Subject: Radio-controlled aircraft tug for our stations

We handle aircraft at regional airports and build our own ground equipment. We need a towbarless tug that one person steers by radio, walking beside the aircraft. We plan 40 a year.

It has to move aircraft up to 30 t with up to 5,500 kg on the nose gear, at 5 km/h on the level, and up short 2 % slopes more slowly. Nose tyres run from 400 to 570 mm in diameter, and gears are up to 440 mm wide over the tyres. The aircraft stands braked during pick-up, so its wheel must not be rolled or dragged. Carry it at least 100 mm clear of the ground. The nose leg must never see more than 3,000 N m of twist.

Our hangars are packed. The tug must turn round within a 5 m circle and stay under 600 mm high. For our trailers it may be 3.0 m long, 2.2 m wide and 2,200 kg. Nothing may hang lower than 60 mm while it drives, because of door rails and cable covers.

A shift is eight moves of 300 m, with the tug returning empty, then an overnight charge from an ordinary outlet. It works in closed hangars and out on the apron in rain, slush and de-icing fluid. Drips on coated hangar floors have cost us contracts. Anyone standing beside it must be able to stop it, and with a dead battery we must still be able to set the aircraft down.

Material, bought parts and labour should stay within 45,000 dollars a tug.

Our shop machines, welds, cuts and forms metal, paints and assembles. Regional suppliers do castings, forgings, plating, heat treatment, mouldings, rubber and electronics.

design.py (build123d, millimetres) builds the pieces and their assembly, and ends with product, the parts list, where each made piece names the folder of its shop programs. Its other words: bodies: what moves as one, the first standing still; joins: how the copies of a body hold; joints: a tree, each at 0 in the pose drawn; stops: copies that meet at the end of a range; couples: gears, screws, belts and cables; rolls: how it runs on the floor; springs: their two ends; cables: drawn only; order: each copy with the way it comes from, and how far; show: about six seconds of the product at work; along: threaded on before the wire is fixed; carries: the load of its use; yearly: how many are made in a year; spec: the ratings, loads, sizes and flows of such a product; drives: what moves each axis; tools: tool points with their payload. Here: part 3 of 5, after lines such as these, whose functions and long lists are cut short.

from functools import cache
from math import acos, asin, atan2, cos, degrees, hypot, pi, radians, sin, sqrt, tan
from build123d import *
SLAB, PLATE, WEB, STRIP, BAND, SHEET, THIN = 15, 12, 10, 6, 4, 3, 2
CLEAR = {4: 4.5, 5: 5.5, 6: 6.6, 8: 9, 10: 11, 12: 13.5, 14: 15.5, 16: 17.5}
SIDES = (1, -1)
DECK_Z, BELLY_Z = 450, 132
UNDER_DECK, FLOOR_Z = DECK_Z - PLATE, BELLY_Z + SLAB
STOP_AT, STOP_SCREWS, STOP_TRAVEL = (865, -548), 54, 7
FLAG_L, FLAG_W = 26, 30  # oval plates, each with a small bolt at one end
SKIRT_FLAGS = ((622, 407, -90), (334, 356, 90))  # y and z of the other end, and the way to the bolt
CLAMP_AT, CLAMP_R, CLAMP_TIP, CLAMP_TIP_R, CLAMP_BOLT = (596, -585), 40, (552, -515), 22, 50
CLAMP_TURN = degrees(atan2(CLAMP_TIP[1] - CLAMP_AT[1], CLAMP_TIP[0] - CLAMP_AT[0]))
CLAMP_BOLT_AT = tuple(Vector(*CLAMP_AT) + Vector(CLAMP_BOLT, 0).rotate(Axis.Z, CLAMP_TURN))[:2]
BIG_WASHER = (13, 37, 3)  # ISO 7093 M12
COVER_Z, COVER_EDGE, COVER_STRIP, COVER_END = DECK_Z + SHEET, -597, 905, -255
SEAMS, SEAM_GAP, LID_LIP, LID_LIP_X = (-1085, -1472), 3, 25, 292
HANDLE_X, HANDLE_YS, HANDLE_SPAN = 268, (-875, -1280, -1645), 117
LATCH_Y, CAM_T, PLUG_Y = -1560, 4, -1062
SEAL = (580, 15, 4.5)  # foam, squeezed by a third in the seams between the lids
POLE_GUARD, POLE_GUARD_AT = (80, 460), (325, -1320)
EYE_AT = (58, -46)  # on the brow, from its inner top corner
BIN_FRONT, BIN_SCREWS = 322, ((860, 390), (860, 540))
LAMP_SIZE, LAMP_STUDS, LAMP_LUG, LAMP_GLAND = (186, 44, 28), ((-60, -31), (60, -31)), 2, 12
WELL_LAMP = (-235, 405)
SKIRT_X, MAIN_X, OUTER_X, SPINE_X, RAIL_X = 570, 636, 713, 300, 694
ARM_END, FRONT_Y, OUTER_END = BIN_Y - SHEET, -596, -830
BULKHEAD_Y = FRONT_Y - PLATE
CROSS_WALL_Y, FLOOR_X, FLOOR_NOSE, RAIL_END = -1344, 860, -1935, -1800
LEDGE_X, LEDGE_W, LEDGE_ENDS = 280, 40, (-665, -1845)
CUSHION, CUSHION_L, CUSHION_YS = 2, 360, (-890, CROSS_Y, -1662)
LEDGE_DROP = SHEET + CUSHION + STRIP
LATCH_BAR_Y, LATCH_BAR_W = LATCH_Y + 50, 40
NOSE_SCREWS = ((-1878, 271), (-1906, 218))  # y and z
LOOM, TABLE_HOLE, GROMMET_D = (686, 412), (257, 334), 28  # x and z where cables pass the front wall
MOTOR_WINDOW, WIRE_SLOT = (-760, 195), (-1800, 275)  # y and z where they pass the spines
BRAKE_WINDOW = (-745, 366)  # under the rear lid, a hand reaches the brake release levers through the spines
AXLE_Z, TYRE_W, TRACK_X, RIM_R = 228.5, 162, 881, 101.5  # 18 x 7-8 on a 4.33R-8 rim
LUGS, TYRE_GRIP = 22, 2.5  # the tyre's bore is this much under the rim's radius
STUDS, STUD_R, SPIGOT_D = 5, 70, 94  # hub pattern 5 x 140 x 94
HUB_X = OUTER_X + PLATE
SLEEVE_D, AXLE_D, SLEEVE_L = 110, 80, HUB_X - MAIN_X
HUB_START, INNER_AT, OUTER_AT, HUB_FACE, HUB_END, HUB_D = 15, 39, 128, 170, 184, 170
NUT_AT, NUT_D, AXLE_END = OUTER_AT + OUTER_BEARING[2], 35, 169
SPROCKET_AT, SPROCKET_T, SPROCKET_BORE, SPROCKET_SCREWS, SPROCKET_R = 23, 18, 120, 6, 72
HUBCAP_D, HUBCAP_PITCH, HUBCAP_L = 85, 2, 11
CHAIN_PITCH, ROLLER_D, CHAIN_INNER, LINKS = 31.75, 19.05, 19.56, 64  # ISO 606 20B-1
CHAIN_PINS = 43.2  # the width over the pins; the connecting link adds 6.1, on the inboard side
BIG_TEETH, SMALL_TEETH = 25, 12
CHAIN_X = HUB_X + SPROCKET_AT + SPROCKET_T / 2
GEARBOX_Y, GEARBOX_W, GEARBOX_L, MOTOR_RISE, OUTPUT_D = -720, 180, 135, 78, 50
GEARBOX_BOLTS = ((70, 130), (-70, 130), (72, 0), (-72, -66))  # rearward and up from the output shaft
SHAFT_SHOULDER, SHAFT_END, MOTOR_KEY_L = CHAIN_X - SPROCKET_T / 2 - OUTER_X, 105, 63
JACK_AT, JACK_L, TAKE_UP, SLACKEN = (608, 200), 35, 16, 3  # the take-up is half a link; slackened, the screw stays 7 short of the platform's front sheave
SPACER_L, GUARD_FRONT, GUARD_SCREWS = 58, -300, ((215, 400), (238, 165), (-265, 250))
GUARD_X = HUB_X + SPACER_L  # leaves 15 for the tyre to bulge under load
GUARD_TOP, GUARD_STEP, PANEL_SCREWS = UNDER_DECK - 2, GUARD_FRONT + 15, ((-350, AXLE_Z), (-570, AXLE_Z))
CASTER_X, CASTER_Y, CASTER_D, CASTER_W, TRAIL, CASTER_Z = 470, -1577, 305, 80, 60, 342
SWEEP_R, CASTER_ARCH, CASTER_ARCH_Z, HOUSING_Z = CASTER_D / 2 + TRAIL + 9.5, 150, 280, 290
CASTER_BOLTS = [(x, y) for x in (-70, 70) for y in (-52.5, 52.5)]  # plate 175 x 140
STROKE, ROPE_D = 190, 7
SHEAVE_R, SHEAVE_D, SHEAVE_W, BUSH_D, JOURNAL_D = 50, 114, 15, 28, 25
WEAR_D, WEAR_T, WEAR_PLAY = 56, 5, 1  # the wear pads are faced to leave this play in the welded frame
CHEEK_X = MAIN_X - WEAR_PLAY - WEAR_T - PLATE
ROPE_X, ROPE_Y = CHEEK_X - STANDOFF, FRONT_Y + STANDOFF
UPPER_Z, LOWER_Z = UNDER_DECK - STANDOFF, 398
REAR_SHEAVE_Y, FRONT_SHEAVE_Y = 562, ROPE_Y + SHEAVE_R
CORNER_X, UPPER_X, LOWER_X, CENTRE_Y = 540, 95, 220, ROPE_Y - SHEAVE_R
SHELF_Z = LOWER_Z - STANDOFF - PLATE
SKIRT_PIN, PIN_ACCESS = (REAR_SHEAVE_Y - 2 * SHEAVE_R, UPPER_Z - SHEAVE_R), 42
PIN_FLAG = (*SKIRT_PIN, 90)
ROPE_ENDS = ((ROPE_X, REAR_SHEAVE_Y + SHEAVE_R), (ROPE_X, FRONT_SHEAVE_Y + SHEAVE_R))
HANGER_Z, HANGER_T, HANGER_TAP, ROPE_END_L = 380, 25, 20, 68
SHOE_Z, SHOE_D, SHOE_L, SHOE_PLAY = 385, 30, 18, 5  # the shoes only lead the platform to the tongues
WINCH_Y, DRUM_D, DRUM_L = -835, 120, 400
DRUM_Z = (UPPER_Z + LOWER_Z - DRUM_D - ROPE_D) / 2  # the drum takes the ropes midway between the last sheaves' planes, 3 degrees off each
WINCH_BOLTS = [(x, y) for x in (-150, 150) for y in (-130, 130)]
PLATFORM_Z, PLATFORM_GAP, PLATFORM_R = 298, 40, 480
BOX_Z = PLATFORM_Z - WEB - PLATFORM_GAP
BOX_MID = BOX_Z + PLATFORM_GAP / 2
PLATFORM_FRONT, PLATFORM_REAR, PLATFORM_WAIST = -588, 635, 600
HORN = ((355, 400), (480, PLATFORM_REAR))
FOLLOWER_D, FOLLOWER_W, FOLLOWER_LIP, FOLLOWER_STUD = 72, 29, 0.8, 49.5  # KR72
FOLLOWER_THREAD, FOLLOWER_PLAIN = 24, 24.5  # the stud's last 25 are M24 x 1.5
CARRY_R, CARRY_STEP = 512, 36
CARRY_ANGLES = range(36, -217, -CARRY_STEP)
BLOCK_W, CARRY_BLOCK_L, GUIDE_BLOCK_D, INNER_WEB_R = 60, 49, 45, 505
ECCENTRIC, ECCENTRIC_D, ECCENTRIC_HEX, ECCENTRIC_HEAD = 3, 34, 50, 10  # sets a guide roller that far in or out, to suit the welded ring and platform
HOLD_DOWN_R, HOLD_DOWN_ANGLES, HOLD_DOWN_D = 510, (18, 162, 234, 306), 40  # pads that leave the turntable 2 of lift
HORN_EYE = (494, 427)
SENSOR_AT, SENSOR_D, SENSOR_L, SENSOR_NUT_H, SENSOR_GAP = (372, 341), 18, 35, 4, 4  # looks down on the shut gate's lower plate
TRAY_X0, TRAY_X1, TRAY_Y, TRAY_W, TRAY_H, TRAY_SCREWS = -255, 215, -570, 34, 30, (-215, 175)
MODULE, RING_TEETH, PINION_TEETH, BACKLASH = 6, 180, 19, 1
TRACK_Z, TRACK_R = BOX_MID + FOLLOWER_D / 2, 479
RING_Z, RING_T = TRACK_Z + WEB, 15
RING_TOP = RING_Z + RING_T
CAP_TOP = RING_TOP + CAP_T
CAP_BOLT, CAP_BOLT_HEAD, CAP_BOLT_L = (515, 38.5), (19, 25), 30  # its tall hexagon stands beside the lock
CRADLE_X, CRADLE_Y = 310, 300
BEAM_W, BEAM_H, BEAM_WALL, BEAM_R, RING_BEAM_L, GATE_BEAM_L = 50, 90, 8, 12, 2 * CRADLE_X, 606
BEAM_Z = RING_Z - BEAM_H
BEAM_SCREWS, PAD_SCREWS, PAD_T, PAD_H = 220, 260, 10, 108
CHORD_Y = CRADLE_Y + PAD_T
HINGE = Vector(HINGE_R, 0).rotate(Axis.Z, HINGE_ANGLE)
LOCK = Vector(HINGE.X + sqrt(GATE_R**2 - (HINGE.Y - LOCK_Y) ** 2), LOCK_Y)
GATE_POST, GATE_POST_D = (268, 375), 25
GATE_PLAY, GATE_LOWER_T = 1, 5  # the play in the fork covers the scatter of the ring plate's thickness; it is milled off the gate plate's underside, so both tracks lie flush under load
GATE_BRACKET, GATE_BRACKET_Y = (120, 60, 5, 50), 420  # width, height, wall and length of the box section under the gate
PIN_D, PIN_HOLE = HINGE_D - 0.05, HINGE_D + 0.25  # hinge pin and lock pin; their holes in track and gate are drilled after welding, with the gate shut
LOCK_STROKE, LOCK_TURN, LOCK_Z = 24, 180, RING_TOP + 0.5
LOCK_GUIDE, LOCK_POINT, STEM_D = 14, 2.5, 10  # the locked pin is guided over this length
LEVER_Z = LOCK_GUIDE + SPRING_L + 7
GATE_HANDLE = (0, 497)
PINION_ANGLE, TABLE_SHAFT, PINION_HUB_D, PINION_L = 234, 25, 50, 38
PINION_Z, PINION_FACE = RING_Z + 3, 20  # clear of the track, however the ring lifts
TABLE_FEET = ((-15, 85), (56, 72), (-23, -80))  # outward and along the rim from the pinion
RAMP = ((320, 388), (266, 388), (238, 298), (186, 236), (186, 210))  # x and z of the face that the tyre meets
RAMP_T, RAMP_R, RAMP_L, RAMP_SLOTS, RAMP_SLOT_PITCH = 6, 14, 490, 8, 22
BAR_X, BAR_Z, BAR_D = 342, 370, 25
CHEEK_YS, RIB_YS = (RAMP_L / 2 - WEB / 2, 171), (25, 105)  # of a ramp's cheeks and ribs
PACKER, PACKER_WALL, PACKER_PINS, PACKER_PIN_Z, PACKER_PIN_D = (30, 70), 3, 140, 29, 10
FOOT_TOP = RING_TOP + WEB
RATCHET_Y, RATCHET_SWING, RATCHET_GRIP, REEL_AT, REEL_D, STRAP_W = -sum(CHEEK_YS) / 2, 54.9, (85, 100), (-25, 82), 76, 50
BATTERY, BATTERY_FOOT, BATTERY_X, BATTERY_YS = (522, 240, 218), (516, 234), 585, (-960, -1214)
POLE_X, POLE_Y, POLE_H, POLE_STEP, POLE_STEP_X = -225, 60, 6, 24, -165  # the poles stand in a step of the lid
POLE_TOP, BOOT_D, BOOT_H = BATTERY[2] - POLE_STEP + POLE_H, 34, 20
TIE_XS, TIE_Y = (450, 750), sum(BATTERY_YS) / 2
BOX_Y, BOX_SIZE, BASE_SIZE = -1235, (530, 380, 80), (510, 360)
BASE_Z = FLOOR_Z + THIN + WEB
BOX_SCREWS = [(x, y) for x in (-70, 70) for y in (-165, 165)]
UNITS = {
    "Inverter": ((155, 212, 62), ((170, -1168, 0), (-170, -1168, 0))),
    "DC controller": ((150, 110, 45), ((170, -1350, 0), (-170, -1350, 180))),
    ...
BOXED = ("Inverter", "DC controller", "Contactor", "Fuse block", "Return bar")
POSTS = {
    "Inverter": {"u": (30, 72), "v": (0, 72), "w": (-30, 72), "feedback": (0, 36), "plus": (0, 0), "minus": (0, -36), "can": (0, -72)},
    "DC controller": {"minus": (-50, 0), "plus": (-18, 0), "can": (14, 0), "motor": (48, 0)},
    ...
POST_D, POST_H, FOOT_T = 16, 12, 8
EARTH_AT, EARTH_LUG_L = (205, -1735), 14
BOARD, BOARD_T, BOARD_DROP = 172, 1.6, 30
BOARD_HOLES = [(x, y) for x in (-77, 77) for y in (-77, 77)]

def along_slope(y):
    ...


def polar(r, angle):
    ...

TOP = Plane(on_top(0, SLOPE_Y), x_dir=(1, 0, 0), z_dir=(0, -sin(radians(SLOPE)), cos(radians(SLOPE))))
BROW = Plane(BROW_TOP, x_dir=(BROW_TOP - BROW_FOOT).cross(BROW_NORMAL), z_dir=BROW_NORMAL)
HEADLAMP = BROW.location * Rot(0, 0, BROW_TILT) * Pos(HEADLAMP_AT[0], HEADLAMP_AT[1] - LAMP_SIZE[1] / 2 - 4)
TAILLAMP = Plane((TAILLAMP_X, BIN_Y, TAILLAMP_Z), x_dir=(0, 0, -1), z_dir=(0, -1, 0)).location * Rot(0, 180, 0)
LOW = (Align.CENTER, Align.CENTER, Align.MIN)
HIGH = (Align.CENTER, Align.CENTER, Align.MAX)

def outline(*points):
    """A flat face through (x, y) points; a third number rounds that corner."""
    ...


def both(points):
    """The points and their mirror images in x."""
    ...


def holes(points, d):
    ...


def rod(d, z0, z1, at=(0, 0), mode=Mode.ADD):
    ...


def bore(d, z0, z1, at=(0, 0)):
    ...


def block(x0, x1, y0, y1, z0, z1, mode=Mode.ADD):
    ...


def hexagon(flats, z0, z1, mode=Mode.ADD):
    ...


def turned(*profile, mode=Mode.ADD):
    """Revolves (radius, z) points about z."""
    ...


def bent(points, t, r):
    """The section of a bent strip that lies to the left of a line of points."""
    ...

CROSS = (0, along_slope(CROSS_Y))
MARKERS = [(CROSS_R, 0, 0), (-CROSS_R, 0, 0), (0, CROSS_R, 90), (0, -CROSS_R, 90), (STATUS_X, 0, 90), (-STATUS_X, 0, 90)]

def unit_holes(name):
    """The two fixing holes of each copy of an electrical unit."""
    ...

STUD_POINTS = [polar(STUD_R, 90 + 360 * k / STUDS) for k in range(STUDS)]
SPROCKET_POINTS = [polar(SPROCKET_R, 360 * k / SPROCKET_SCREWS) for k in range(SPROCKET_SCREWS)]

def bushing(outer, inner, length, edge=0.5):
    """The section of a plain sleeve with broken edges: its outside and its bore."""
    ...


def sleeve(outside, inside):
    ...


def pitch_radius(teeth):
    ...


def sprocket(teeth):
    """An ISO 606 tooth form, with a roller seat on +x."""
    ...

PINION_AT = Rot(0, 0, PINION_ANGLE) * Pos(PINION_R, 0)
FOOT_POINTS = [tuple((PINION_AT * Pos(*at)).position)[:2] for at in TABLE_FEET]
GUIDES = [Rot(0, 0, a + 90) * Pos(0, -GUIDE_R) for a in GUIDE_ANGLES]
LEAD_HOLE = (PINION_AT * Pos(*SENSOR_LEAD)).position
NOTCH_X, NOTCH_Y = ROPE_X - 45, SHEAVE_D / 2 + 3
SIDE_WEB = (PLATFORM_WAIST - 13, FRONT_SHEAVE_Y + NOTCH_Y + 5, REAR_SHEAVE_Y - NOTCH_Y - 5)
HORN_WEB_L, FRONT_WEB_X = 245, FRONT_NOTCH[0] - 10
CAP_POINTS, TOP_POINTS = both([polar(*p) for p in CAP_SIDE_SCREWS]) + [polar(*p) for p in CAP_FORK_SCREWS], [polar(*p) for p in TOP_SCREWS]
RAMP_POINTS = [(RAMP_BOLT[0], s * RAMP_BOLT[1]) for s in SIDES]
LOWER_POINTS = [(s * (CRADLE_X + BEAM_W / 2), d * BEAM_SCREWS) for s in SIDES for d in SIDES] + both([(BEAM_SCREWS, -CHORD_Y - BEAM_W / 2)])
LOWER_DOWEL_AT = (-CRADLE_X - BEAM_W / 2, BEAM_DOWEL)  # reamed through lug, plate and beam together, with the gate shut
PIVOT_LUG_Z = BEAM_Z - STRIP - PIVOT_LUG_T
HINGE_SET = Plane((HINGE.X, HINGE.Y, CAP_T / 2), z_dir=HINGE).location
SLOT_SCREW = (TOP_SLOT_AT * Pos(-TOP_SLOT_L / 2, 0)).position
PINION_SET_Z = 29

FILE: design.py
# Bought units

@cache
def make_tyre():
    """Solid 18 x 7-8 with a lug tread, and a sipe in each lug."""
    w, r, step = TYRE_W / 2, AXLE_Z, 360 / LUGS
    half = [(RIM_R - TYRE_GRIP, 55), (122, 55), (136, 68), (140, w - 7), (175, w, 60), (r - 22, w - 3), (r - 3, w - 12, 10)]
    with BuildPart() as tyre:
        turned(*half, (r, 30), (r, -30), *[(p[0], -p[1], *p[2:]) for p in half[::-1]])
        with BuildSketch(Plane.YZ.offset(r - 15), mode=Mode.PRIVATE) as groove:
            add(outline((-7, w + 5), (-6, 42), (-20, 22), (-11, 6), (17, -14), (22, -7), (-3, 12), (-8, 22), (6, 39), (7, w + 5)))
        with BuildSketch(Plane.YZ.offset(r - 36), mode=Mode.PRIVATE) as shoulder:
            add(outline((-7, w - 9), (7, w - 9), (7, w + 5), (-7, w + 5)))
        with BuildSketch(Plane.YZ.offset(r - 6), mode=Mode.PRIVATE) as sipe:
            add(outline((-1, w + 5), (-1, 42), (-13, 26), (-11, 25), (1, 41), (1, w + 5)))
        with BuildSketch(Plane.YZ.offset(r - 28), mode=Mode.PRIVATE) as nick:
            add(outline((-1, w - 7), (1, w - 7), (1, w + 5), (-1, w + 5)))
        cut = extrude(groove.sketch, amount=20, mode=Mode.PRIVATE) + extrude(shoulder.sketch, amount=25, mode=Mode.PRIVATE)
        slit = Rot(0, 0, step / 2) * (extrude(sipe.sketch, amount=10, mode=Mode.PRIVATE) + extrude(nick.sketch, amount=25, mode=Mode.PRIVATE))
        add([Rot(0, 0, k * step) * tool for k in range(LUGS) for tool in (cut, slit)], mode=Mode.SUBTRACT)
        add([Rot(0, 0, (k + 0.5) * step) * Rot(180, 0, 0) * tool for k in range(LUGS) for tool in (cut, slit)], mode=Mode.SUBTRACT)
        for s in SIDES:
            for at, floor in ((150, w - 7), (187, w - 4)):  # rings in the sidewall
                turned((at, s * floor), (at + 2, s * floor), (at + 2, s * (w + 1)), (at, s * (w + 1)), mode=Mode.SUBTRACT)
    return tyre.part


DISC = HUB_X + HUB_FACE - TRACK_X


@cache
def make_rim():
    """A split rim with its five capped clamping bolts."""
    lip = [(RIM_R, 55), (122, 55), (136, 68), (133, 71), (119, 61, 6), (RIM_R - 6, 59, 10)]
    with BuildPart() as rim:
        turned(*lip, (RIM_R - 6, DISC + PLATE, 6), (SPIGOT_D / 2 + 0.1, DISC + PLATE), (SPIGOT_D / 2 + 0.1, DISC), (RIM_R - 6, DISC), *[(p[0], -p[1], *p[2:]) for p in lip[::-1]])
        for x, y in STUD_POINTS:
            bore(CLEAR[16], DISC, DISC + PLATE, (x, y))
            with Locations((-x * 1.08, -y * 1.08, DISC + PLATE)):
                hexagon(17, 0, 9)
                rod(15, 9, 13)
                with Locations((0, 0, 13)):
                    Sphere(7.5, arc_size1=0, align=LOW)
    return rim.part


def make_cap_bolt():
    flats, high = CAP_BOLT_HEAD
    with BuildPart() as piece:
        hexagon(flats, 0, high)
        rod(10, -CAP_BOLT_L, 0)
        bore(10, high / 2, high)
    return piece.part


@cache
def make_hub_cap():
    with BuildPart() as cap:
        turned((37, -HUBCAP_L), (HUBCAP_D / 2, -HUBCAP_L), (HUBCAP_D / 2, 0), (46, 0), (46, 3), (38, 10), (0, 10), (0, 8), (34, 8), (37, 4))
        hexagon(52, 9, 24)
        rod(40, 24, 27)
    return cap.part


def bearing_part(size, cup):
    """The cone with its rollers, or the cup, of a tapered roller bearing; the cone's large end is at z = 0."""
    d, outer, t = size
    big, small = outer / 2 - 3, outer / 2 - 8
    with BuildPart() as ring:
        if cup:
            turned((big + 0.05, 5), (outer / 2, 5), (outer / 2, t), (small + 0.05, t), (small + 0.05, t - 2))
        else:
            turned((d / 2, 1.7), (d / 2 + 1.7, 0), (d / 2 + 9, 0), (big, 3), (big, 5), (small, t - 2), (d / 2, t - 2))
    return ring.part


def ring(inner, outer, height):
    with BuildPart() as piece:
        rod(outer, 0, height)
        bore(inner, 0, height)
    return piece.part


@cache
def make_shaft_nut():
    with BuildPart() as nut:
        add(ring(NUT_D, 52, 11))
        with PolarLocations(26, 4):
            Box(4, 5, 11, align=LOW, mode=Mode.SUBTRACT)
    return nut.part


GEARBOX_TAPS = sorted({(s * y, z) for y, z in GEARBOX_BOLTS for s in SIDES})
MOTOR_LEADS = {"u": (0, -54, -330), "v": (0, -39, -330), "w": (0, -24, -330), "feedback": (0, -10, -330)}


@cache
def make_gearmotor():
    """Its flange is z = 0, the output shaft on z, the motor above it in y. The encoder is built into the motor's bearing."""
    with BuildPart() as unit:
        with BuildSketch():
            with Locations((0, 42)):
                RectangleRounded(GEARBOX_W, 240, 12)
        extrude(amount=-GEARBOX_L)
        motor = (0, MOTOR_RISE)
        rod(164, -GEARBOX_L, -345, motor)
        with Locations((*motor, -330)):
            with PolarLocations(0, 12):
                Box(GEARBOX_W - 2, 5, 195, align=LOW)  # fins
        rod(140, -345, -392, motor)  # brake
        block(-6, 6, MOTOR_RISE + 60, MOTOR_RISE + 112, -378, -366)  # brake release lever
        block(-48, 48, -64, 4, -330, -220)  # terminal box
        bore(60.1, -80, 0)
        for at in GEARBOX_TAPS:
            bore(12, -26, 0, at)
    return unit.part


@cache
def make_output_shaft():
    with BuildPart() as shaft:
        turned((0, -79.9), (30, -79.9), (30, SHAFT_SHOULDER), (OUTPUT_D / 2, SHAFT_SHOULDER), (OUTPUT_D / 2, SHAFT_END - 1), (OUTPUT_D / 2 - 1, SHAFT_END), (0, SHAFT_END))
        block(-7, 7, OUTPUT_D / 2 - 5.5, OUTPUT_D, SHAFT_SHOULDER + 2, SHAFT_SHOULDER + 2 + MOTOR_KEY_L, Mode.SUBTRACT)
    return shaft.part


def key(width, height, length):
    with BuildPart() as piece:
        Box(width, height, length, align=(Align.CENTER, Align.MIN, Align.MIN))
    return piece.part


MOTOR_SET_Z, MOTOR_HUB_D = 44, 86


@cache
def make_motor_sprocket():
    length = SHAFT_END - SHAFT_SHOULDER
    with BuildPart() as wheel:
        extrude(sprocket(SMALL_TEETH), amount=SPROCKET_T)
        rod(MOTOR_HUB_D, 0, length)
        bore(OUTPUT_D, 0, length)
        block(-7, 7, 0, OUTPUT_D / 2 + 3.8, 0, length, Mode.SUBTRACT)
        with Locations(Location((0, 0, MOTOR_SET_Z), (-90, 0, 0))):
            bore(8, 0, 50)
    return wheel.part


def chain_pins():
    """Pin centres round both sprockets, the large one at the origin."""
    big, small = pitch_radius(BIG_TEETH), pitch_radius(SMALL_TEETH)
    wrap = degrees(acos((big - small) / GEARBOX_Y))
    rear = [Vector(*polar(big, 360 * k / BIG_TEETH)) for k in range(round(wrap * BIG_TEETH / 360) + 1)]
    front = [Vector(GEARBOX_Y, 0) + Vector(*polar(small, 360 * k / SMALL_TEETH)) for k in range(round(wrap * SMALL_TEETH / 360), SMALL_TEETH // 2 + 1)]
    count = LINKS // 2 + 2 - len(rear) - len(front)
    upper = rear + [rear[-1] + (front[0] - rear[-1]) * (k / count) for k in range(1, count)] + front
    return upper + [Vector(p.X, -p.Y) for p in upper[-2:0:-1]]


@cache
def make_chain():
    pins, inner, leaf = chain_pins(), CHAIN_INNER / 2, 4
    links = [((a + b) / 2, degrees(atan2(b.Y - a.Y, b.X - a.X))) for a, b in zip(pins, pins[1:] + pins[:1])]
    with BuildPart() as chain:
        for first, z in ((0, inner), (1, inner + leaf + 0.5)):
            with BuildSketch(Plane.XY.offset(z), Plane.XY.offset(-z - leaf)):
                with Locations(*[Location(at, (0, 0, angle)) for at, angle in links[first::2]]):
                    SlotCenterToCenter(CHAIN_PITCH, 25)
            extrude(amount=leaf)
        for d, half in ((ROLLER_D, inner), (10.2, CHAIN_PINS / 2)):
            with BuildSketch(Plane.XY.offset(-half)):
                with Locations(*pins):
                    Circle(d / 2)
            extrude(amount=2 * half)
    return chain.part


@cache
def make_caster_head():
    with BuildPart() as head:
        with BuildSketch():
            RectangleRounded(175, 140, 10)
            holes(CASTER_BOLTS, CLEAR[12])
        extrude(amount=-WEB)
        rod(110, -WEB, -20)
        rod(40, -20, -29)
        rod(56, -29, -32)
    return head.part


@cache
def make_caster_fork():
    drop, inner = CASTER_D / 2 - CASTER_Z, CASTER_W / 2 + 6
    with BuildPart() as fork_:
        block(-inner - 8, inner + 8, -55, 75, -20.1, -28.9)
        bore(40.1, -20, -29)
        for s in SIDES:
            extrude(Plane.YZ.offset(s * (inner + 4)) * outline((-55, -23), (75, -23), (TRAIL + 28, drop - 28, 24), (TRAIL - 22, drop - 28, 24)), amount=4, both=True)
        with Locations(Location((0, TRAIL, drop), (0, 90, 0))):
            rod(25, -inner - 8, inner + 8)
            rod(36, CASTER_W / 2 + 0.2, inner)
            rod(36, -CASTER_W / 2 - 0.2, -inner)
            hexagon(30, inner + 8, inner + 19)
            hexagon(30, -inner - 19, -inner - 8)
    return fork_.part


@cache
def make_caster_wheel():
    r, w = CASTER_D / 2, CASTER_W / 2
    half = [(12.55, w), (35, w), (45, 12), (100, 12), (108, w), (r, w, 16)]
    with BuildPart() as wheel:
        turned(*half, *[(p[0], -p[1], *p[2:]) for p in half[::-1]])
    return wheel.part


DRUM_H = DRUM_Z - FLOOR_Z
WINCH_LEAD, PRESSER_D = (-145, -110, 75), 33


def make_winch():
    """Base, two pedestals, the gear case and the brake motor, which lies under the drum. With the brake released, a crank on the square lowers the load by hand."""
    end = DRUM_L / 2 + 0.5
    with BuildPart() as winch:
        with BuildSketch():
            RectangleRounded(2 * end + 70, 296, 12)
            holes(WINCH_BOLTS, CLEAR[14])
        extrude(amount=15)
        for x, t in ((-end - 22, 22), (end, 48)):
            extrude(Plane.YZ.offset(x) * outline((-110, 15), (110, 15), (70, DRUM_H + 65, 55), (-70, DRUM_H + 65, 55)), amount=t, dir=(1, 0, 0))
        with Locations(Location((0, 0, 63), (0, 90, 0))):
            rod(98, -60, end)  # motor
            rod(86, -130, -60)  # brake
        block(-190, -100, -110, -50, 15, 100)  # terminal box with the geared limit and slack-rope switches
        block(-101, -89, 30, 120, 57, 69)  # brake release lever
        block(-101, -89, 108, 120, 57, 225)
        block(end, end + 48, -148, -80, 15, 150)
        block(end + 15.5, end + 32.5, -136, -119, 150, 185)  # square for the crank
        roller_y = -(DRUM_D + PRESSER_D) / 2 - ROPE_D - 0.5
        with Locations(Location((0, roller_y, DRUM_H), (0, 90, 0))):  # keeps the turns in their grooves, and trips the slack-rope switch
            rod(PRESSER_D, 12 - end, end - 12)
            rod(12, -end, end)
            for s in SIDES:
                rod(PRESSER_D, s * end, s * (end + 20))
        with Locations(Location((0, 0, DRUM_H), (0, 90, 0))):
            bore(50.1, -end - 18, end + 18)
    return winch.part


def make_winch_drum():  # its rope grooves are left out
    half = [(25, DRUM_L / 2 + 18), (25, DRUM_L / 2), (76, DRUM_L / 2), (76, DRUM_L / 2 - 8), (DRUM_D / 2, DRUM_L / 2 - 8)]
    with BuildPart() as drum:
        turned((0, half[0][1]), *half, *[(r, -z) for r, z in half[::-1]], (0, -half[0][1]))
    return drum.part


@cache
def make_rope_end():
    """A swaged terminal with a swivelling stud, which levels its corner without twisting the rope; it hangs from z = 0."""
    with BuildPart() as end:
        rod(12, HANGER_TAP - 5, -14)
        hexagon(17, -24, -14)
        rod(14, -24, -ROPE_END_L)
    return end.part


@cache
def make_follower_stud():
    with BuildPart() as stud:
        top = FOLLOWER_W + 2 * FOLLOWER_LIP
        turned((0, -FOLLOWER_STUD), (FOLLOWER_THREAD / 2, -FOLLOWER_STUD), (FOLLOWER_THREAD / 2, 0), (24, 0), (24, FOLLOWER_LIP - 0.05), (20, FOLLOWER_LIP - 0.05), (20, top - FOLLOWER_LIP + 0.05), (24, top - FOLLOWER_LIP + 0.05), (24, top), (0, top))
        hexagon(14, top - 9, top, Mode.SUBTRACT)
    return stud.part


@cache
def make_follower_roller():
    return sleeve(*[[(r, z + FOLLOWER_LIP) for r, z in line] for line in bushing(FOLLOWER_D, 40.08, FOLLOWER_W, 1)])


TABLE_MOTOR_Z = PLATFORM_Z + SPACER_L + THIN
TABLE_LEAD = (20, 52, 30)


def make_table_gearmotor():
    """Worm gearmotor; x points away from the ring, the motor lies along the rim."""
    with BuildPart() as unit:
        with BuildSketch():
            add(outline((-38, 104, 14), (74, 86, 14), (72, -50, 10), (-8, -50), (-8, -95, 10), (-38, -95, 10)))
            holes(TABLE_FEET, 12)  # wide, to set the backlash
        extrude(amount=WEB)
        with BuildSketch():
            with Locations((12, 0)):
                RectangleRounded(116, 104, 14)
        extrude(amount=70)
        rod(34, 70, 77)  # release knob
        block(-17, 17, -4, 4, 77, 89)
        with Locations(Location((35, 0, 36), (90, 0, 0))):
            rod(68, 50, 175)
            rod(56, 175, 198)
        bore(32.1, 0, 50)
    return unit.part


def make_table_shaft():
    shoulder, end = PINION_Z + PINION_L - TABLE_MOTOR_Z, PINION_Z - TABLE_MOTOR_Z
    with BuildPart() as shaft:
        turned((0, end), (TABLE_SHAFT / 2, end), (TABLE_SHAFT / 2, shoulder), (16, shoulder), (16, 49.9), (0, 49.9))
        block(TABLE_SHAFT / 2 - 4, TABLE_SHAFT, -4, 4, end + 2, shoulder - 2, Mode.SUBTRACT)
    return shaft.part


@cache
def make_ratchet():
    """A self-retracting lashing ratchet that pivots on the cross bar, which lies along z. Upright, its foot stands on the ramp; swung out of the wheel's way, its grip lies on the cap."""
    inner, (x, y), (grip_x, grip_y), foot = STRAP_W / 2 + 0.3, REEL_AT, RATCHET_GRIP, RAMP[0][1] - BAR_Z
    frame, wide = inner + SHEET, inner + SHEET + BAND
    with BuildPart() as ratchet:
        rod(36, -frame, frame)
        for z in (-frame, inner):
            extrude(Plane.XY.offset(z) * outline((-12, 6), (16, -6), (30, 50, 14), (x + 26, y + 26, 18), (x - 30, y + 26, 18), (x - 54, y + 8, 6), (x - 50, y - 10, 8), (-40, foot), (-18, foot)), amount=SHEET)
        rod(23.9, -wide, wide, REEL_AT)
        for z in (-wide, frame):
            rod(52, z, z + BAND, REEL_AT)  # ratchet wheel
            extrude(Plane.XY.offset(z) * outline((x, y + 14), (x, y - 14), (grip_x, grip_y - 7), (grip_x, grip_y + 7)), amount=BAND)
        rod(18, -wide, wide, RATCHET_GRIP)
        rod(10, -wide, wide, (grip_x - 40, grip_y - 6))  # release bar
        block(x - 52, x - 42, y - 2, y + 8, -frame, frame)  # strap guide
        extrude(Plane.XY.offset(-12) * bent([(x - 46, y + 6), (x - 64, y + 2), (x - 64, y - 40), (x - 40, y - 40), (x - 40, y - 24)], 6, 4), amount=24)  # hook
        bore(BAR_D + 0.4, -frame, frame)
    return ratchet.part


def make_gate_sensor():
    """An inductive switch whose face is z = 0."""
    with BuildPart() as sensor:
        turned((0, 0), (SENSOR_D / 2 - 0.5, 0), (SENSOR_D / 2, 0.5), (SENSOR_D / 2, SENSOR_L - 4), (4, SENSOR_L - 4), (4, SENSOR_L), (0, SENSOR_L))
    return sensor.part


@cache
def make_handle():
    """A bow handle along y, with M6 inserts in its feet."""
    half = HANDLE_SPAN / 2
    with BuildPart() as handle:
        extrude(Plane.YZ * outline((-half - 11, 0), (-half - 9, 22, 8), (-half + 6, 44, 10), (half - 6, 44, 10), (half + 9, 22, 8), (half + 11, 0), (half - 11, 0), (half - 14, 35, 9), (-half + 14, 35, 9), (-half + 11, 0)), amount=12, both=True)
        for s in SIDES:
            bore(6, 0, 14, (0, s * half))
    return handle.part


def make_gate_handle():
    with BuildPart() as handle:
        turned((0, -27), (5, -27), (5, 0), (10.5, 0), (13, 72, 5), (0, 72))
    return handle.part


@cache
def make_lamp():
    """A bar of six LEDs; its lens is z = 0 and looks along +z."""
    length, width, depth = LAMP_SIZE
    with BuildPart() as lamp:
        with BuildSketch():
            RectangleRounded(length, width, 12)
        extrude(amount=-depth)
        with BuildSketch(Plane.XY.offset(-depth)):
            with Locations(*[(x, y + 8) for x, y in LAMP_STUDS]):
                SlotCenterToCenter(16, 16, rotation=90)
            holes(LAMP_STUDS, CLEAR[5])
        extrude(amount=depth - LAMP_LUG)
        rod(14, -depth, -depth - LAMP_GLAND)
        with GridLocations(29, 0, 6, 1):
            Cone(6, 12, 3, align=HIGH, mode=Mode.SUBTRACT)
    return lamp.part


@cache
def make_marker_base():
    with BuildPart() as base:
        with BuildSketch():
            SlotOverall(76, 32)
        extrude(amount=9)
        rod(10, 0, -13)
    return base.part


@cache
def make_marker_lens():
    with BuildPart() as lens:
        with BuildSketch(Plane.XY.offset(9)):
            SlotOverall(54, 26)
        extrude(amount=12)
        fillet(lens.edges().group_by(Axis.Z)[-1], 9)
    return lens.part


def make_antenna():
    with BuildPart() as puck:
        turned((0, -14), (6, -14), (6, 0), (36, 0), (34, 24, 7), (0, 24))
    return puck.part


LATCH_DROP = LEDGE_DROP + WEB + 0.5  # from the lid's face to the cam, which clears the latch bar


def make_latch():
    with BuildPart() as latch:
        turned((6.05, -14), (11, -14), (11, 0), (24, 0), (22, 14, 6), (6.05, 14))
        add(Solid.make_cylinder(10, 4, Plane.XY.offset(10), 120), mode=Mode.SUBTRACT)
    return latch.part


def make_latch_spindle():
    with BuildPart() as spindle:
        turned((0, -LATCH_DROP), (8, -LATCH_DROP), (8, -14.1), (6, -14.1), (6, 14.1), (12, 14.1), (11, 24, 3), (0, 24))
        add(Solid.make_cylinder(9.8, 4.1, Plane.XY.offset(10.1), 30))  # stop lug
        block(-4, 4, -4, 4, -LATCH_DROP - 3.8, -LATCH_DROP)
        bore(5, -LATCH_DROP - 3.8, -LATCH_DROP + 10)
        block(-1, 1, -6, 6, 20, 24, Mode.SUBTRACT)
    return spindle.part


KNOB_Z = PLATE + 8
STOP_POLES = [(s * 20, -52, FLOOR_Z + BATTERY[2] + 10 - UNDER_DECK) for s in SIDES]


@cache
def make_disconnect():
    """It hangs under the deck, whose underside is z = 0."""
    with BuildPart() as switch:
        block(-45, 45, -40, 40, 0, -110)
        rod(25, 0, KNOB_Z - STOP_TRAVEL)
        bore(8.1, -10, KNOB_Z)
        bore(14, -15 - STOP_TRAVEL, -10)
        for x, y, z in STOP_POLES:
            block(x - 10, x + 10, y, 0, z - 10, z + 10)
        for s in SIDES:
            bore(5, 0, -12, (s * STOP_SCREWS / 2, 0))
    return switch.part


@cache
def make_disconnect_stem():
    with BuildPart() as stem:
        rod(8, -10, KNOB_Z + 26)
        rod(13, -14, -10)
    return stem.part


@cache
def make_stop_knob():
    with BuildPart() as knob:
        turned((4, 0), (15, 0), (15, 18), (27, 25), (27, 36, 5), (16, 42), (0, 43), (0, 28), (4, 28))
    return knob.part


@cache
def eye_bolt(d):
    """DIN 580."""
    length, collar, hole, wire_d = {8: (13, 20, 20, 8), 12: (20.5, 30, 30, 12)}[d]
    with BuildPart() as eye:
        turned((0, -length), (d / 2, -length), (d / 2, 0), (collar / 2, 0), (collar / 2, collar / 6), (d * 2 / 3, d - 1), (0, d - 1))
        with Locations(Location((0, 0, hole - d / 6), (0, 90, 0))):
            Torus((hole + wire_d) / 2, wire_d / 2)
    return eye.part


@cache
def make_battery():
    length, width, height = BATTERY
    with BuildPart() as battery:
        with BuildSketch():
            RectangleRounded(*BATTERY_FOOT, 8)
        extrude(amount=height - 30)
        with BuildSketch(Plane.XY.offset(height - 30)):
            RectangleRounded(length, width, 10)
        extrude(amount=30)
        block(-length, POLE_STEP_X, -width, width, height - POLE_STEP, height, Mode.SUBTRACT)
        for s in SIDES:
            rod(22, POLE_TOP - POLE_H, POLE_TOP, (POLE_X, s * POLE_Y))
            bore(8, POLE_TOP - 14, POLE_TOP, (POLE_X, s * POLE_Y))
    return battery.part


@cache
def make_pole_terminal():
    """A cable lug and its M8 bolt, moulded into one insulating boot; z = 0 is the top of the pole."""
    with BuildPart() as terminal:
        turned((0, -10), (4, -10), (4, 0), (BOOT_D / 2, 0), (BOOT_D / 2, BOOT_H - 2, 4), (0, BOOT_H - 2))
        hexagon(13, BOOT_H - 3, BOOT_H + 2)
    return terminal.part


@cache
def unit(name):
    """A cased electrical unit on a flat foot, with its terminal posts and plugs on top."""
    w, d, h = UNITS[name][0]
    with BuildPart() as case:
        with BuildSketch():
            RectangleRounded(w, d, 5)
            holes([(s * (w / 2 - 10), s * (d / 2 - 8)) for s in SIDES], CLEAR[6])
        extrude(amount=FOOT_T)
        with BuildSketch():
            RectangleRounded(w - 4, d - 32, 6)
        extrude(amount=h)
        for at in POSTS[name].values():
            rod(POST_D, h, h + POST_H, at)
    return case.part


def make_earth_lug():
    with BuildPart() as lug:
        with BuildSketch():
            with Locations((EARTH_LUG_L / 2, 0)):
                SlotCenterToCenter(EARTH_LUG_L, 12)
            holes([(0, 0)], 6.4)
        extrude(amount=1)
        rod(5, 1, 9, (EARTH_LUG_L, 0))
    return lug.part


@cache
def grommet(d, t):
    r, lip = d / 2, d / 14
    with BuildPart() as piece:
        turned((r - 4, -2), (r + lip, -2), (r + lip, 0), (r, 0), (r, t), (r + lip, t), (r + lip, t + 2), (r - 4, t + 2))
    return piece.part


@cache
def edge_trim(length, width, r):
    """A closed ring of rubber channel that lines an opening in a spine."""
    with BuildPart() as trim:
        for lip, z, t in ((2, -2, 2), (0, 0, WEB), (2, WEB, 2)):
            with BuildSketch(Plane.XY.offset(z)):
                RectangleRounded(length + 2 * lip, width + 2 * lip, r + lip)
                RectangleRounded(length - 6, width - 6, r - 3, mode=Mode.SUBTRACT)
            extrude(amount=t)
    return trim.part


def make_lid_plug():
    with BuildPart() as plug:
        turned((0, -SHEET - 4), (4.5, -SHEET - 4), (5.6, -SHEET), (5, -SHEET), (5, 0), (7, 0), (6, 1.5), (0, 1.5))
    return plug.part


# Standard parts

def shank(d, length):
    turned((0, -length), (d / 2 - 0.5, -length), (d / 2, 0.5 - length), (d / 2, 0), (0, 0))


FLATS = {5: 8, 8: 13, 10: 16, 12: 18, 14: 21, 16: 24, 20: 30}
HEX_KEY = {4: 3, 5: 4, 6: 5, 8: 6, 10: 8, 12: 10}


@cache
def cap_screw(d, length):
    with BuildPart() as screw:
        shank(d, length)
        rod({5: 8.5, 6: 10, 8: 13, 10: 16, 12: 18}[d], 0, d)
        hexagon(HEX_KEY[d], 0.45 * d, d, Mode.SUBTRACT)
    return screw.part


@cache
def button_screw(d, length):
    head, height = {4: 3.8, 5: 4.75, 6: 5.25, 8: 7, 10: 8.75}[d], 0.55 * d
    with BuildPart() as screw:
        shank(d, length)
        turned((0, 0), (head, 0), (head, 0.15 * height), (0.85 * head, 0.55 * height), (0.42 * head, height), (0, height))
        hexagon(0.6 * d, 0.2 * d, height, Mode.SUBTRACT)
    return screw.part


@cache
def sunk_screw(d, length):
    with BuildPart() as screw:
        shank(d, length)
        turned((0, 0), (1.12 * d, 0), (d / 2, -0.62 * d), (0, -0.62 * d))
        hexagon(0.6 * d, -0.44 * d, 0, Mode.SUBTRACT)
    return screw.part


@cache
def hex_bolt(d, length):
    with BuildPart() as bolt:
        shank(d, length)
        hexagon(FLATS[d], 0, {8: 5.3, 10: 6.4, 12: 7.5, 14: 8.8, 16: 10, 20: 12.5}[d])
    return bolt.part


@cache
def set_screw(d, length):
    with BuildPart() as screw:
        shank(d, length)
        hexagon(d / 2, -0.39 * length, 0, Mode.SUBTRACT)
    return screw.part


@cache
def stud(d, length):
    with BuildPart() as piece:
        shank(d, length)
    return piece.part


@cache
def nut(d, height, flats=None):
    with BuildPart() as piece:
        hexagon(flats or FLATS[d], 0, height)
        bore(d, 0, height)
    return piece.part


@cache
def dome_nut(d):
    r = 0.475 * FLATS[d]
    with BuildPart() as piece:
        hexagon(FLATS[d], 0, 0.8 * d)
        turned((0, 0), (r, 0), (r, 2 * d, r - 0.5), (0, 2 * d))
        bore(d, 0, 1.2 * d)
    return piece.part


@cache
def dowel(d, length):
    with BuildPart() as pin:
        turned((0, 0), (0.4 * d, 0), (d / 2, 0.1 * d), (d / 2, length - 0.1 * d), (0.4 * d, length), (0, length))
    return pin.part


@cache
def weld_stud(d, length):
    with BuildPart() as piece:
        shank(d, length + LAMP_LUG)
        rod(2.4 * d, 0, -LAMP_LUG)
    return piece.part

# Where each copy stands; of a pair, the right-hand one is first

def place(origin, z=(0, 0, 1), x=None):
    return Plane(origin, x_dir=x, z_dir=z).location


def pair(*places, flat=None):
    """Each place and its mirror image, for a piece that is symmetric in its x, or for a flat piece of that thickness."""
    other = lambda v: Vector(-v.X, v.Y, v.Z)
    twin = lambda p: place(other(p.origin + p.z_dir * flat), -other(p.z_dir), other(p.x_dir)) if flat else place(other(p.origin), other(p.z_dir), -other(p.x_dir))
    return [*places, *(twin(Plane(at)) for at in places)]


def along(x, y=0, z=0):
    """An upright plate that runs along the tug, or an axis that points outward."""
    return place((x, y, z), (1, 0, 0), (0, 1, 0))


def across(y, x=0, z=0):
    """An upright plate across the tug; it grows toward the nose."""
    return place((x, y, z), (0, -1, 0), (1, 0, 0))


def on(places, *shifts):
    return [at * shift for at in places for shift in shifts]


def up(points, z):
    return [Pos(*tuple(p)[:2], z) for p in points]


OVER, TURNED = Rot(180, 0, 0), [Location(), Rot(0, 0, 180)]
AXLES = pair(along(HUB_X, 0, AXLE_Z))
GEARBOXES = pair(along(OUTER_X, GEARBOX_Y, AXLE_Z))
CASTERS = up(both([(CASTER_X, CASTER_Y)]), CASTER_Z)
CORNER_YS = (REAR_SHEAVE_Y, FRONT_SHEAVE_Y)
HANGING = pair(*[place((CHEEK_X, y, BOX_MID), (-1, 0, 0)) for y in CORNER_YS])
FIXED = [*pair(along(SKIRT_X + PLATE, *SKIRT_PIN)), *pair(place((ROPE_X - SHEAVE_R, FRONT_Y, LOWER_Z - SHEAVE_R), (0, 1, 0))),
         *on(up(both([(CORNER_X, FRONT_SHEAVE_Y), (UPPER_X, CENTRE_Y)]), UNDER_DECK), OVER), *up(both([(LOWER_X, CENTRE_Y)]), SHELF_Z + PLATE)]
SHEAVES = HANGING + FIXED
SKIRT_PINS, PLAIN_PINS = FIXED[:2], HANGING + FIXED[2:]


def keeper(at, way):
    """Turns a keeper about its sheave to face that way, mirrored for the left side."""
    return place(at.position, Plane(at).z_dir, (way[0] * (1 if at.position.X > 0 else -1), *way[1:]))


# Each keeper faces the middle of its rope's wrap
WRAPS = [(0, 0, -1)] * len(HANGING) + [(0, 1, 1)] * 2 + [(1, 0, 0.7)] * 2 + [(1, -1, 0), (-1, 1, 0)] * 2 + [(-1, 0.6, 0)] * 2
FOLLOWERS = [*(Rot(0, 0, a) * place((CARRY_R, 0, BOX_MID), (-1, 0, 0), (0, 1, 0)) for a in CARRY_ANGLES), *on(GUIDES, Pos(0, 0, PLATFORM_Z))]
HORN_WAY = (Vector(*HORN[1]) - Vector(*HORN[0])).normalized()
PADS = on(TURNED, across(CHORD_Y, 0, BEAM_Z + BEAM_H / 2))
RATCHETS = on(TURNED, across(RATCHET_Y, BAR_X, BAR_Z))
SHEET_LAMPS = on(pair(HEADLAMP) + pair(TAILLAMP), Pos(0, 0, -SHEET))
WELL_LAMPS = pair(place((SKIRT_X - LAMP_SIZE[2], *WELL_LAMP), (-1, 0, 0), (0, -1, 0)))
LID = TOP.location
HANDLES = [LID * Pos(s * HANDLE_X, along_slope(y)) for y in HANDLE_YS for s in SIDES]
CROSS_AT, LATCH_AT = LID * Pos(*CROSS), LID * Pos(0, along_slope(LATCH_Y))
MARKER_AT = [CROSS_AT * Pos(x, y) * Rot(0, 0, a) for x, y, a in MARKERS]
BOARD_AT = CROSS_AT * Pos(0, 0, -SHEET - BOARD_DROP) * Rot(0, 180, 0)
STOPS = up(both([STOP_AT]), UNDER_DECK)
BATTERY_TOP = FLOOR_Z + BATTERY[2]
PINION_TURN = Rot(0, 0, 9 * 360 / PINION_TEETH)  # the set screw faces the open side of the guard
LOCK_AT, PINION_FOOT = Pos(LOCK.X, LOCK.Y, LOCK_Z) * Rot(0, 0, 180), PINION_AT * Pos(0, 0, PINION_Z) * PINION_TURN
ROPE_AT, SIDE_BEAMS = up(both(ROPE_ENDS), HANGER_Z), on(TURNED, Pos(CRADLE_X, 0, BEAM_Z) * Rot(0, 0, -90))
SKIRT_FLAG_AT, PIN_FLAG_AT = ([place((s * SKIRT_X, y, z), (-s, 0, 0), (0, *polar(1, way))) for s in SIDES for y, z, way in flags] for flags in (SKIRT_FLAGS, [PIN_FLAG]))
CLAMP_FLAG_AT = pair(Pos(*CLAMP_AT, COVER_Z + STRIP) * Rot(0, 0, CLAMP_TURN) * Pos(CLAMP_BOLT + FLAG_L, 0) * Rot(0, 0, 180), flat=BAND)
SENSOR_Z = BEAM_Z + SENSOR_GAP
BATTERIES = [Pos(s * BATTERY_X, y, FLOOR_Z) * turn for s, turn in zip(SIDES, TURNED) for y in BATTERY_YS]
BAR_ENDS = on(TURNED, *[place((BAR_X, s * RAMP_L / 2, BAR_Z), (0, s, 0)) for s in SIDES])
unit_z = lambda name: BASE_Z if name in BOXED else FLOOR_Z

AT = {
    "Floor": [Pos(0, 0, BELLY_Z)], "Deck": [Pos(0, 0, UNDER_DECK)], "Front wall": [across(FRONT_Y)],
    "Main wall": pair(along(MAIN_X), flat=PLATE), "Outer wall": pair(along(OUTER_X), flat=PLATE), "Skirt": pair(along(SKIRT_X), flat=PLATE),
    "Arm floor": up(both([((MAIN_X + PLATE + OUTER_X) / 2, FRONT_Y)]), BELLY_Z),
    "Spine": pair(along(SPINE_X), flat=WEB), "Rail": pair(along(RAIL_X), flat=WEB),
    "Ledge": pair(LID * Pos(LEDGE_X, 0, -LEDGE_DROP), flat=STRIP),
    "Cushion": pair(*[LID * Pos(LEDGE_X, along_slope(y) - CUSHION_L / 2, -SHEET - CUSHION) for y in CUSHION_YS], flat=CUSHION),
    "Battery tray": up(both([(BATTERY_X, TIE_Y)]), FLOOR_Z), "Battery packing": pair(Pos(BATTERY_X, TIE_Y, FLOOR_Z), flat=STRIP),
    "Cross wall": pair(across(CROSS_WALL_Y, SPINE_X + WEB, FLOOR_Z), flat=WEB),
    "Caster plate": pair(Pos(0, 0, CASTER_Z), flat=WEB), "Wheel housing": [Pos(s * SPINE_X, CASTER_Y, HOUSING_Z) * turn for s, turn in zip(SIDES, TURNED)],
    "Chain skid": pair(along(HUB_X), flat=GUARD_X - HUB_X - 1),
    "Sheave shelf": [Pos(11 - SPINE_X, FRONT_Y - 65, SHELF_Z)],
    "Latch bar": [LID * Pos(-SPINE_X, along_slope(LATCH_BAR_Y) - LATCH_BAR_W / 2, -LEDGE_DROP - WEB)],
    "Bin shelf": pair(Pos(HUB_X, 355, BELLY_Z), flat=SLAB),
    "Eye lug": pair(BROW.location * Pos(0, 0, -SHEET - PLATE), flat=PLATE),
    "Axle sleeve": on(AXLES, Pos(0, 0, -SLEEVE_L)),

    "Stub axle": AXLES, "Hub": AXLES,
    "Axle washer": on(AXLES, Pos(0, 0, -SLEEVE_L) * OVER), "Axle bolt": on(AXLES, Pos(0, 0, -SLEEVE_L - WEB) * OVER),

    "Inner cone": on(AXLES, Pos(0, 0, INNER_AT)), "Inner cup": on(AXLES, Pos(0, 0, INNER_AT)),
    "Outer cone": on(AXLES, Pos(0, 0, NUT_AT) * OVER), "Outer cup": on(AXLES, Pos(0, 0, NUT_AT) * OVER),
    "Hub seal": on(AXLES, Pos(0, 0, HUB_START + 1)), "Shaft nut": on(AXLES, Pos(0, 0, NUT_AT)), "Hub cap": on(AXLES, Pos(0, 0, HUB_END)),
    "Wheel sprocket": [at * turn * Pos(0, 0, SPROCKET_AT) for at, turn in zip(AXLES, TURNED)], "Sprocket screw": on(AXLES, *on(up(SPROCKET_POINTS, SPROCKET_AT), OVER)),
    "Wheel stud": on(AXLES, *up(STUD_POINTS, HUB_FACE + 29)), "Wheel nut": on(AXLES, *up(STUD_POINTS, HUB_FACE + PLATE)),
    "Rim": on(AXLES, Pos(0, 0, TRACK_X - HUB_X)), "Tyre": on(AXLES, Pos(0, 0, TRACK_X - HUB_X)),
    "Gearmotor": GEARBOXES, "Output shaft": GEARBOXES, "Motor sprocket": on(GEARBOXES, Pos(0, 0, SHAFT_SHOULDER)),
    "Motor key": on(GEARBOXES, Pos(0, OUTPUT_D / 2 - 5.5, SHAFT_SHOULDER + 2)),
    "Sprocket set screw": on(GEARBOXES, place((0, OUTPUT_D / 2 + 3.5 + 12, SHAFT_SHOULDER + MOTOR_SET_Z), (0, 1, 0))),
    "Gearbox washer": pair(*[along(HUB_X, GEARBOX_Y + y, AXLE_Z + z) for y, z in GEARBOX_BOLTS]),
    "Gearbox bolt": pair(*[along(HUB_X + 2.5, GEARBOX_Y + y, AXLE_Z + z) for y, z in GEARBOX_BOLTS]),
    "Jack screw": pair(place((JACK_AT[0], GEARBOX_Y + GEARBOX_W / 2 + JACK_L, JACK_AT[1]), (0, 1, 0))), "Jack boss": pair(across(BULKHEAD_Y, *JACK_AT)),
    "Chain": [along(s * CHAIN_X, 0, AXLE_Z) for s in SIDES],
    "Spacer": pair(*[along(HUB_X, *at) for at in GUARD_SCREWS + PANEL_SCREWS]) + up(FOOT_POINTS, PLATFORM_Z),
    "Panel hood": pair(along(GUARD_X + THIN, GEARBOX_Y + (SLACKEN - TAKE_UP) / 2, AXLE_Z)),
    "Guard panel": pair(along(GUARD_X), flat=THIN), "Guard bolt": pair(*[along(GUARD_X + THIN, *at) for at in GUARD_SCREWS + PANEL_SCREWS]),
    "Caster head": CASTERS, "Caster fork": CASTERS, "Caster wheel": on(CASTERS, along(0, TRAIL, CASTER_D / 2 - CASTER_Z)),
    "Caster bolt": on(CASTERS, *on(up(CASTER_BOLTS, -WEB), OVER)),

    "Winch": [Pos(0, WINCH_Y, FLOOR_Z)], "Winch drum": [along(0, WINCH_Y, DRUM_Z)], "Winch bolt": up([(x, WINCH_Y + y) for x, y in WINCH_BOLTS], FLOOR_Z + 15),
    "Sheave boss": SHEAVES, "Rope keeper": [keeper(at, way) for at, way in zip(SHEAVES, WRAPS)], "Sheave pin": PLAIN_PINS, "Skirt pin": SKIRT_PINS,
    "Skirt nut": on(SKIRT_PINS, Pos(0, 0, -PLATE - BAND) * OVER), "Flag": SKIRT_FLAG_AT + CLAMP_FLAG_AT, "Pin flag": PIN_FLAG_AT, "Skirt bolt": on(SKIRT_FLAG_AT + PIN_FLAG_AT, Pos(FLAG_L, 0, BAND)),
    "Sheave": on(SHEAVES, Pos(0, 0, WEB + 0.5)), "Sheave bush": on(SHEAVES, Pos(0, 0, WEB + 0.5)),
    "Rope hanger": pair(*[across(y + HANGER_T / 2, x, HANGER_Z) for x, y in ROPE_ENDS], flat=HANGER_T), "Rope end": ROPE_AT, "Rope nut": on(ROPE_AT, OVER),
    "Wear pad": pair(*[along(CHEEK_X + PLATE, y, SHOE_Z) for y in CORNER_YS]), "Guide shoe": pair(*[along(CHEEK_X + PLATE + WEAR_T, y, SHOE_Z) for y in CORNER_YS]),
    "Shoe screw": pair(*[along(CHEEK_X + PLATE + WEAR_T + SHOE_L, y, SHOE_Z) for y in CORNER_YS]),
    "Platform bottom": [Pos(0, 0, BOX_Z - WEB)], "Platform top": [Pos(0, 0, PLATFORM_Z - WEB)],
    "Hold-down pad": up([polar(HOLD_DOWN_R, a) for a in HOLD_DOWN_ANGLES], BOX_Z - WEB - PLATE), "Horn eye": up([HORN_EYE], PLATFORM_Z),
    "Cable tray": [Pos(0, TRAY_Y, PLATFORM_Z)], "Tray screw": up([(x, TRAY_Y) for x in TRAY_SCREWS], PLATFORM_Z + THIN),
    "Roller block": on(FOLLOWERS[:len(CARRY_ANGLES)], OVER), "Guide block": on(GUIDES, Pos(ECCENTRIC, 0, BOX_Z)), "Eccentric sleeve": on(GUIDES, Pos(ECCENTRIC, 0, BOX_Z - WEB)),
    "Side plate": pair(along(SIDE_WEB[0], 0, PLATFORM_Z), flat=WEB),
    "Gate sensor": up([SENSOR_AT], SENSOR_Z), "Sensor nut": on(up([SENSOR_AT], BOX_Z - WEB), OVER), "Lead grommet": up([LEAD_HOLE], PLATFORM_Z - WEB),
    "Inner web": [Rot(0, 0, a + CARRY_STEP / 2 - 90) * Pos(0, INNER_WEB_R, BOX_MID) for a in CARRY_ANGLES[1:]],
    "Side web": pair(along(SIDE_WEB[0], SIDE_WEB[1], BOX_Z), flat=WEB), "Front web": [across(PLATFORM_FRONT + 2 + WEB, -FRONT_WEB_X, BOX_Z)],
    "Horn web": pair(place((*HORN[0], BOX_Z), (HORN_WAY.Y, -HORN_WAY.X, 0), HORN_WAY) * Pos(6, 0, 4), flat=WEB),
    "End web": pair(across(REAR_SHEAVE_Y + NOTCH_Y + WEB, HORN[1][0] + 8, BOX_Z), flat=WEB),
    "Cheek": pair(place((CHEEK_X + PLATE, REAR_SHEAVE_Y, 0), (-1, 0, 0), (0, -1, 0)), along(CHEEK_X, FRONT_SHEAVE_Y), flat=PLATE),
    "Follower stud": FOLLOWERS, "Follower roller": FOLLOWERS,
    "Table gearmotor": [PINION_AT * Pos(0, 0, TABLE_MOTOR_Z)], "Table shaft": [PINION_AT * Pos(0, 0, TABLE_MOTOR_Z) * PINION_TURN], "Table motor screw": up(FOOT_POINTS, TABLE_MOTOR_Z + WEB),
    "Pinion guard": [PINION_AT * Pos(0, 0, TABLE_MOTOR_Z)],
    "Pinion": [PINION_FOOT], "Pinion key": [PINION_FOOT * Rot(0, 0, -90) * Pos(0, TABLE_SHAFT / 2 - 4, 2)],
    "Pinion set screw": [PINION_FOOT * place((TABLE_SHAFT / 2 + 3 + 8, 0, PINION_SET_Z), (1, 0, 0))],

    "Ring plate": [Pos(0, 0, RING_Z)], "Ring track": [Pos(0, 0, TRACK_Z)], "Ring cap": [Pos(0, 0, RING_TOP)], "Cap screw": up(CAP_POINTS, CAP_TOP), "Cap bolt": up([polar(*CAP_BOLT)], CAP_TOP),
    "Side beam": SIDE_BEAMS, "Front beam": [Rot(0, 0, 180) * Pos(0, CHORD_Y, BEAM_Z)],
    "Beam corner": [place((s * (CRADLE_X + BEAM_W / 2), -CHORD_Y, BEAM_Z + BEAM_H / 2), (0, 0, -s), (0, -1, 0)) for s in SIDES],
    "Ring lower plate": [Pos(0, 0, BEAM_Z - STRIP)], "Lower screw": on(up(LOWER_POINTS, BEAM_Z - STRIP), OVER), "Lower dowel": up([LOWER_DOWEL_AT], PIVOT_LUG_Z),
    "Pivot lug": [Pos(0, 0, PIVOT_LUG_Z)],
    "Gate plate": [Pos(0, 0, RING_Z)], "Gate track": [Pos(0, 0, TRACK_Z)], "Gate top": [Pos(0, 0, RING_TOP)], "Top screw": up(TOP_POINTS, RING_TOP + SLAB),
    "Handle plate": [Pos(0, 0, RING_TOP)], "Slot screw": up([SLOT_SCREW], RING_TOP + SLAB), "Gate bracket": [across(GATE_BRACKET_Y + GATE_BRACKET[3], 0, RING_Z - GATE_BRACKET[1] / 2)],
    "Gate beam": [Pos(0, CHORD_Y, BEAM_Z)], "Gate post": up([GATE_POST], BEAM_Z), "Gate lower plate": [Pos(0, 0, BEAM_Z - GATE_LOWER_T)], "Gate handle": up([GATE_HANDLE], RING_TOP + SLAB),
    "Gate bush": up([HINGE], RING_Z + GATE_PLAY + 1), "Hinge pin": up([HINGE], CAP_TOP), "Hinge set screw": [Pos(0, 0, RING_TOP) * HINGE_SET * Pos(0, 0, PIN_D / 2 + 6)],
    "Beam pad": PADS, "Pad screw": on(PADS, *up(both([(PAD_SCREWS, 0)]), PAD_T)),
    "Lock pin": [LOCK_AT], "Lock sleeve": [LOCK_AT], "Lock spring": [LOCK_AT * Pos(0, 0, LOCK_GUIDE)], "Lock lever": [LOCK_AT * along(0, 0, LEVER_Z)], "Lock nut": up([LOCK], CAP_TOP),
    "Ramp": TURNED, "Ramp cheek": on(TURNED, *[across(s * y + WEB / 2) for y in CHEEK_YS for s in SIDES]),
    "Ramp foot": on(TURNED, Pos(0, 0, RING_TOP)), "Ramp washer": on(TURNED, *up(RAMP_POINTS, FOOT_TOP)), "Ramp bolt": on(TURNED, *up(RAMP_POINTS, FOOT_TOP + 3)),
    "Ramp packer": SIDE_BEAMS, "Packer dowel": on(SIDE_BEAMS, *[across(BEAM_WALL, s * PACKER_PINS, PACKER_PIN_Z) for s in SIDES]),
    "Ramp rib": on(TURNED, *[across(s * y + WEB / 2) for y in RIB_YS for s in SIDES]),
    "Cross bar": on(TURNED, across(0, BAR_X, BAR_Z)), "Bar washer": BAR_ENDS, "Bar bolt": on(BAR_ENDS, Pos(0, 0, BIG_WASHER[2])),
    "Ratchet": RATCHETS, "Strap reel": on(RATCHETS, Pos(*REEL_AT, -STRAP_W / 2)),

    "Battery": BATTERIES, "Pole terminal": on(BATTERIES, *up([(POLE_X, s * POLE_Y) for s in SIDES], POLE_TOP)),
    "Battery rod": up(both([(x, TIE_Y) for x in TIE_XS]), BELLY_Z + 250), "Battery clamp": up(both([(sum(TIE_XS) / 2, TIE_Y)]), BATTERY_TOP),
    "Battery nut": up(both([(x, TIE_Y) for x in TIE_XS]), BATTERY_TOP + STRIP),
    "Control box": [Pos(0, BOX_Y, FLOOR_Z)], "Control plate": [Pos(0, BOX_Y, FLOOR_Z + THIN)], "Box screw": up([(x, BOX_Y + y) for x, y in BOX_SCREWS], BASE_Z),
    **{name: [Pos(x, y, unit_z(name)) * Rot(0, 0, turn) for x, y, turn in places] for name, (_, places) in UNITS.items()},
    "Unit screw": [at for name in UNITS for at in up(unit_holes(name), unit_z(name) + FOOT_T)],
    "Earth lug": up([EARTH_AT], FLOOR_Z), "Earth screw": up([EARTH_AT], FLOOR_Z + 1),
    "Grommet": [*(across(FRONT_Y, *at) for at in (*both([LOOM]), TABLE_HOLE)), *pair(along(MAIN_X, *WELL_LAMP))],
    "Slot grommet": pair(along(SPINE_X, *WIRE_SLOT)), "Window grommet": pair(along(SPINE_X, *MOTOR_WINDOW), along(SPINE_X, *BRAKE_WINDOW)),
    "Disconnect": STOPS, "Disconnect stem": STOPS, "Stop knob": on(STOPS, Pos(0, 0, KNOB_Z)), "Disconnect screw": on(STOPS, *up(both([(STOP_SCREWS / 2, 0)]), PLATE)),
    "Control board": [BOARD_AT], "Standoff": on([BOARD_AT], *up(BOARD_HOLES, -BOARD_DROP)),
    "Board screw": on([CROSS_AT], *up(BOARD_HOLES, 0)) + on([BOARD_AT], *up(BOARD_HOLES, BOARD_T)),
    "Work lamp": SHEET_LAMPS + WELL_LAMPS, "Lamp stud": on(SHEET_LAMPS, *up(LAMP_STUDS, 0)), "Lamp nut": on(SHEET_LAMPS, *on(up(LAMP_STUDS, -LAMP_SIZE[2]), OVER)),
    "Lamp screw": on(WELL_LAMPS, *up(LAMP_STUDS, -LAMP_LUG)),
    "Marker base": MARKER_AT, "Amber lens": MARKER_AT[:4], "Red lens": MARKER_AT[4:5], "Clear lens": MARKER_AT[5:], "Marker nut": on(MARKER_AT, Pos(0, 0, -SHEET) * OVER),
    "Antenna": [CROSS_AT], "Antenna nut": [CROSS_AT * Pos(0, 0, -SHEET) * OVER],

    **{f"{name} {side}": [Location()] for name in ("Cover top", "Cover side", "Bin", "Bin liner", "Guard") for side in ("right", "left")},
    "Rear lid": [Location()], "Middle lid": [Location()], "Front lid": [Location()], "Lid plug": [LID * Pos(0, along_slope(PLUG_Y))],
    "Seam seal": [LID * across(y, -SEAL[0] / 2, 2 - LID_LIP) for y in (along_slope(SEAMS[0] - SEAM_GAP / 2) + SEAL[2], along_slope(SEAMS[1] + SEAM_GAP / 2))],
    "Pole guard": pair(LID * Pos(POLE_GUARD_AT[0], along_slope(POLE_GUARD_AT[1]), -2 * SHEET), flat=SHEET),
    "Nose panel": [Location()], "Nose screw": pair(*[place((SPINE_X - SHEET, *at), (-1, 0, 0)) for at in NOSE_SCREWS]),
    "Handle": HANDLES, "Handle screw": on(HANDLES, *[Pos(0, s * HANDLE_SPAN / 2, -SHEET) * OVER for s in SIDES]),
    "Latch": [LATCH_AT], "Latch spindle": [LATCH_AT], "Latch nut": [LATCH_AT * Pos(0, 0, -SHEET) * OVER],
    "Latch cam": [LATCH_AT * Pos(0, 0, -LATCH_DROP - CAM_T)], "Cam screw": [LATCH_AT * Pos(0, 0, -LATCH_DROP - CAM_T) * OVER],
    "Eye washer": pair(BROW.location * Pos(*EYE_AT)), "Eye bolt": pair(BROW.location * Pos(*EYE_AT, BIG_WASHER[2])), "Bin screw": up(both(BIN_SCREWS), FLOOR_Z + SHEET),
    "Clamp stud": up(both([CLAMP_AT]), UNDER_DECK + 36), "Cover clamp": pair(Pos(*CLAMP_AT, COVER_Z) * Rot(0, 0, CLAMP_TURN), flat=STRIP),
    "Clamp washer": up(both([CLAMP_AT]), COVER_Z + STRIP), "Clamp nut": up(both([CLAMP_AT]), COVER_Z + STRIP + BIG_WASHER[2]), "Clamp bolt": up(both([CLAMP_BOLT_AT]), COVER_Z + STRIP + BAND),
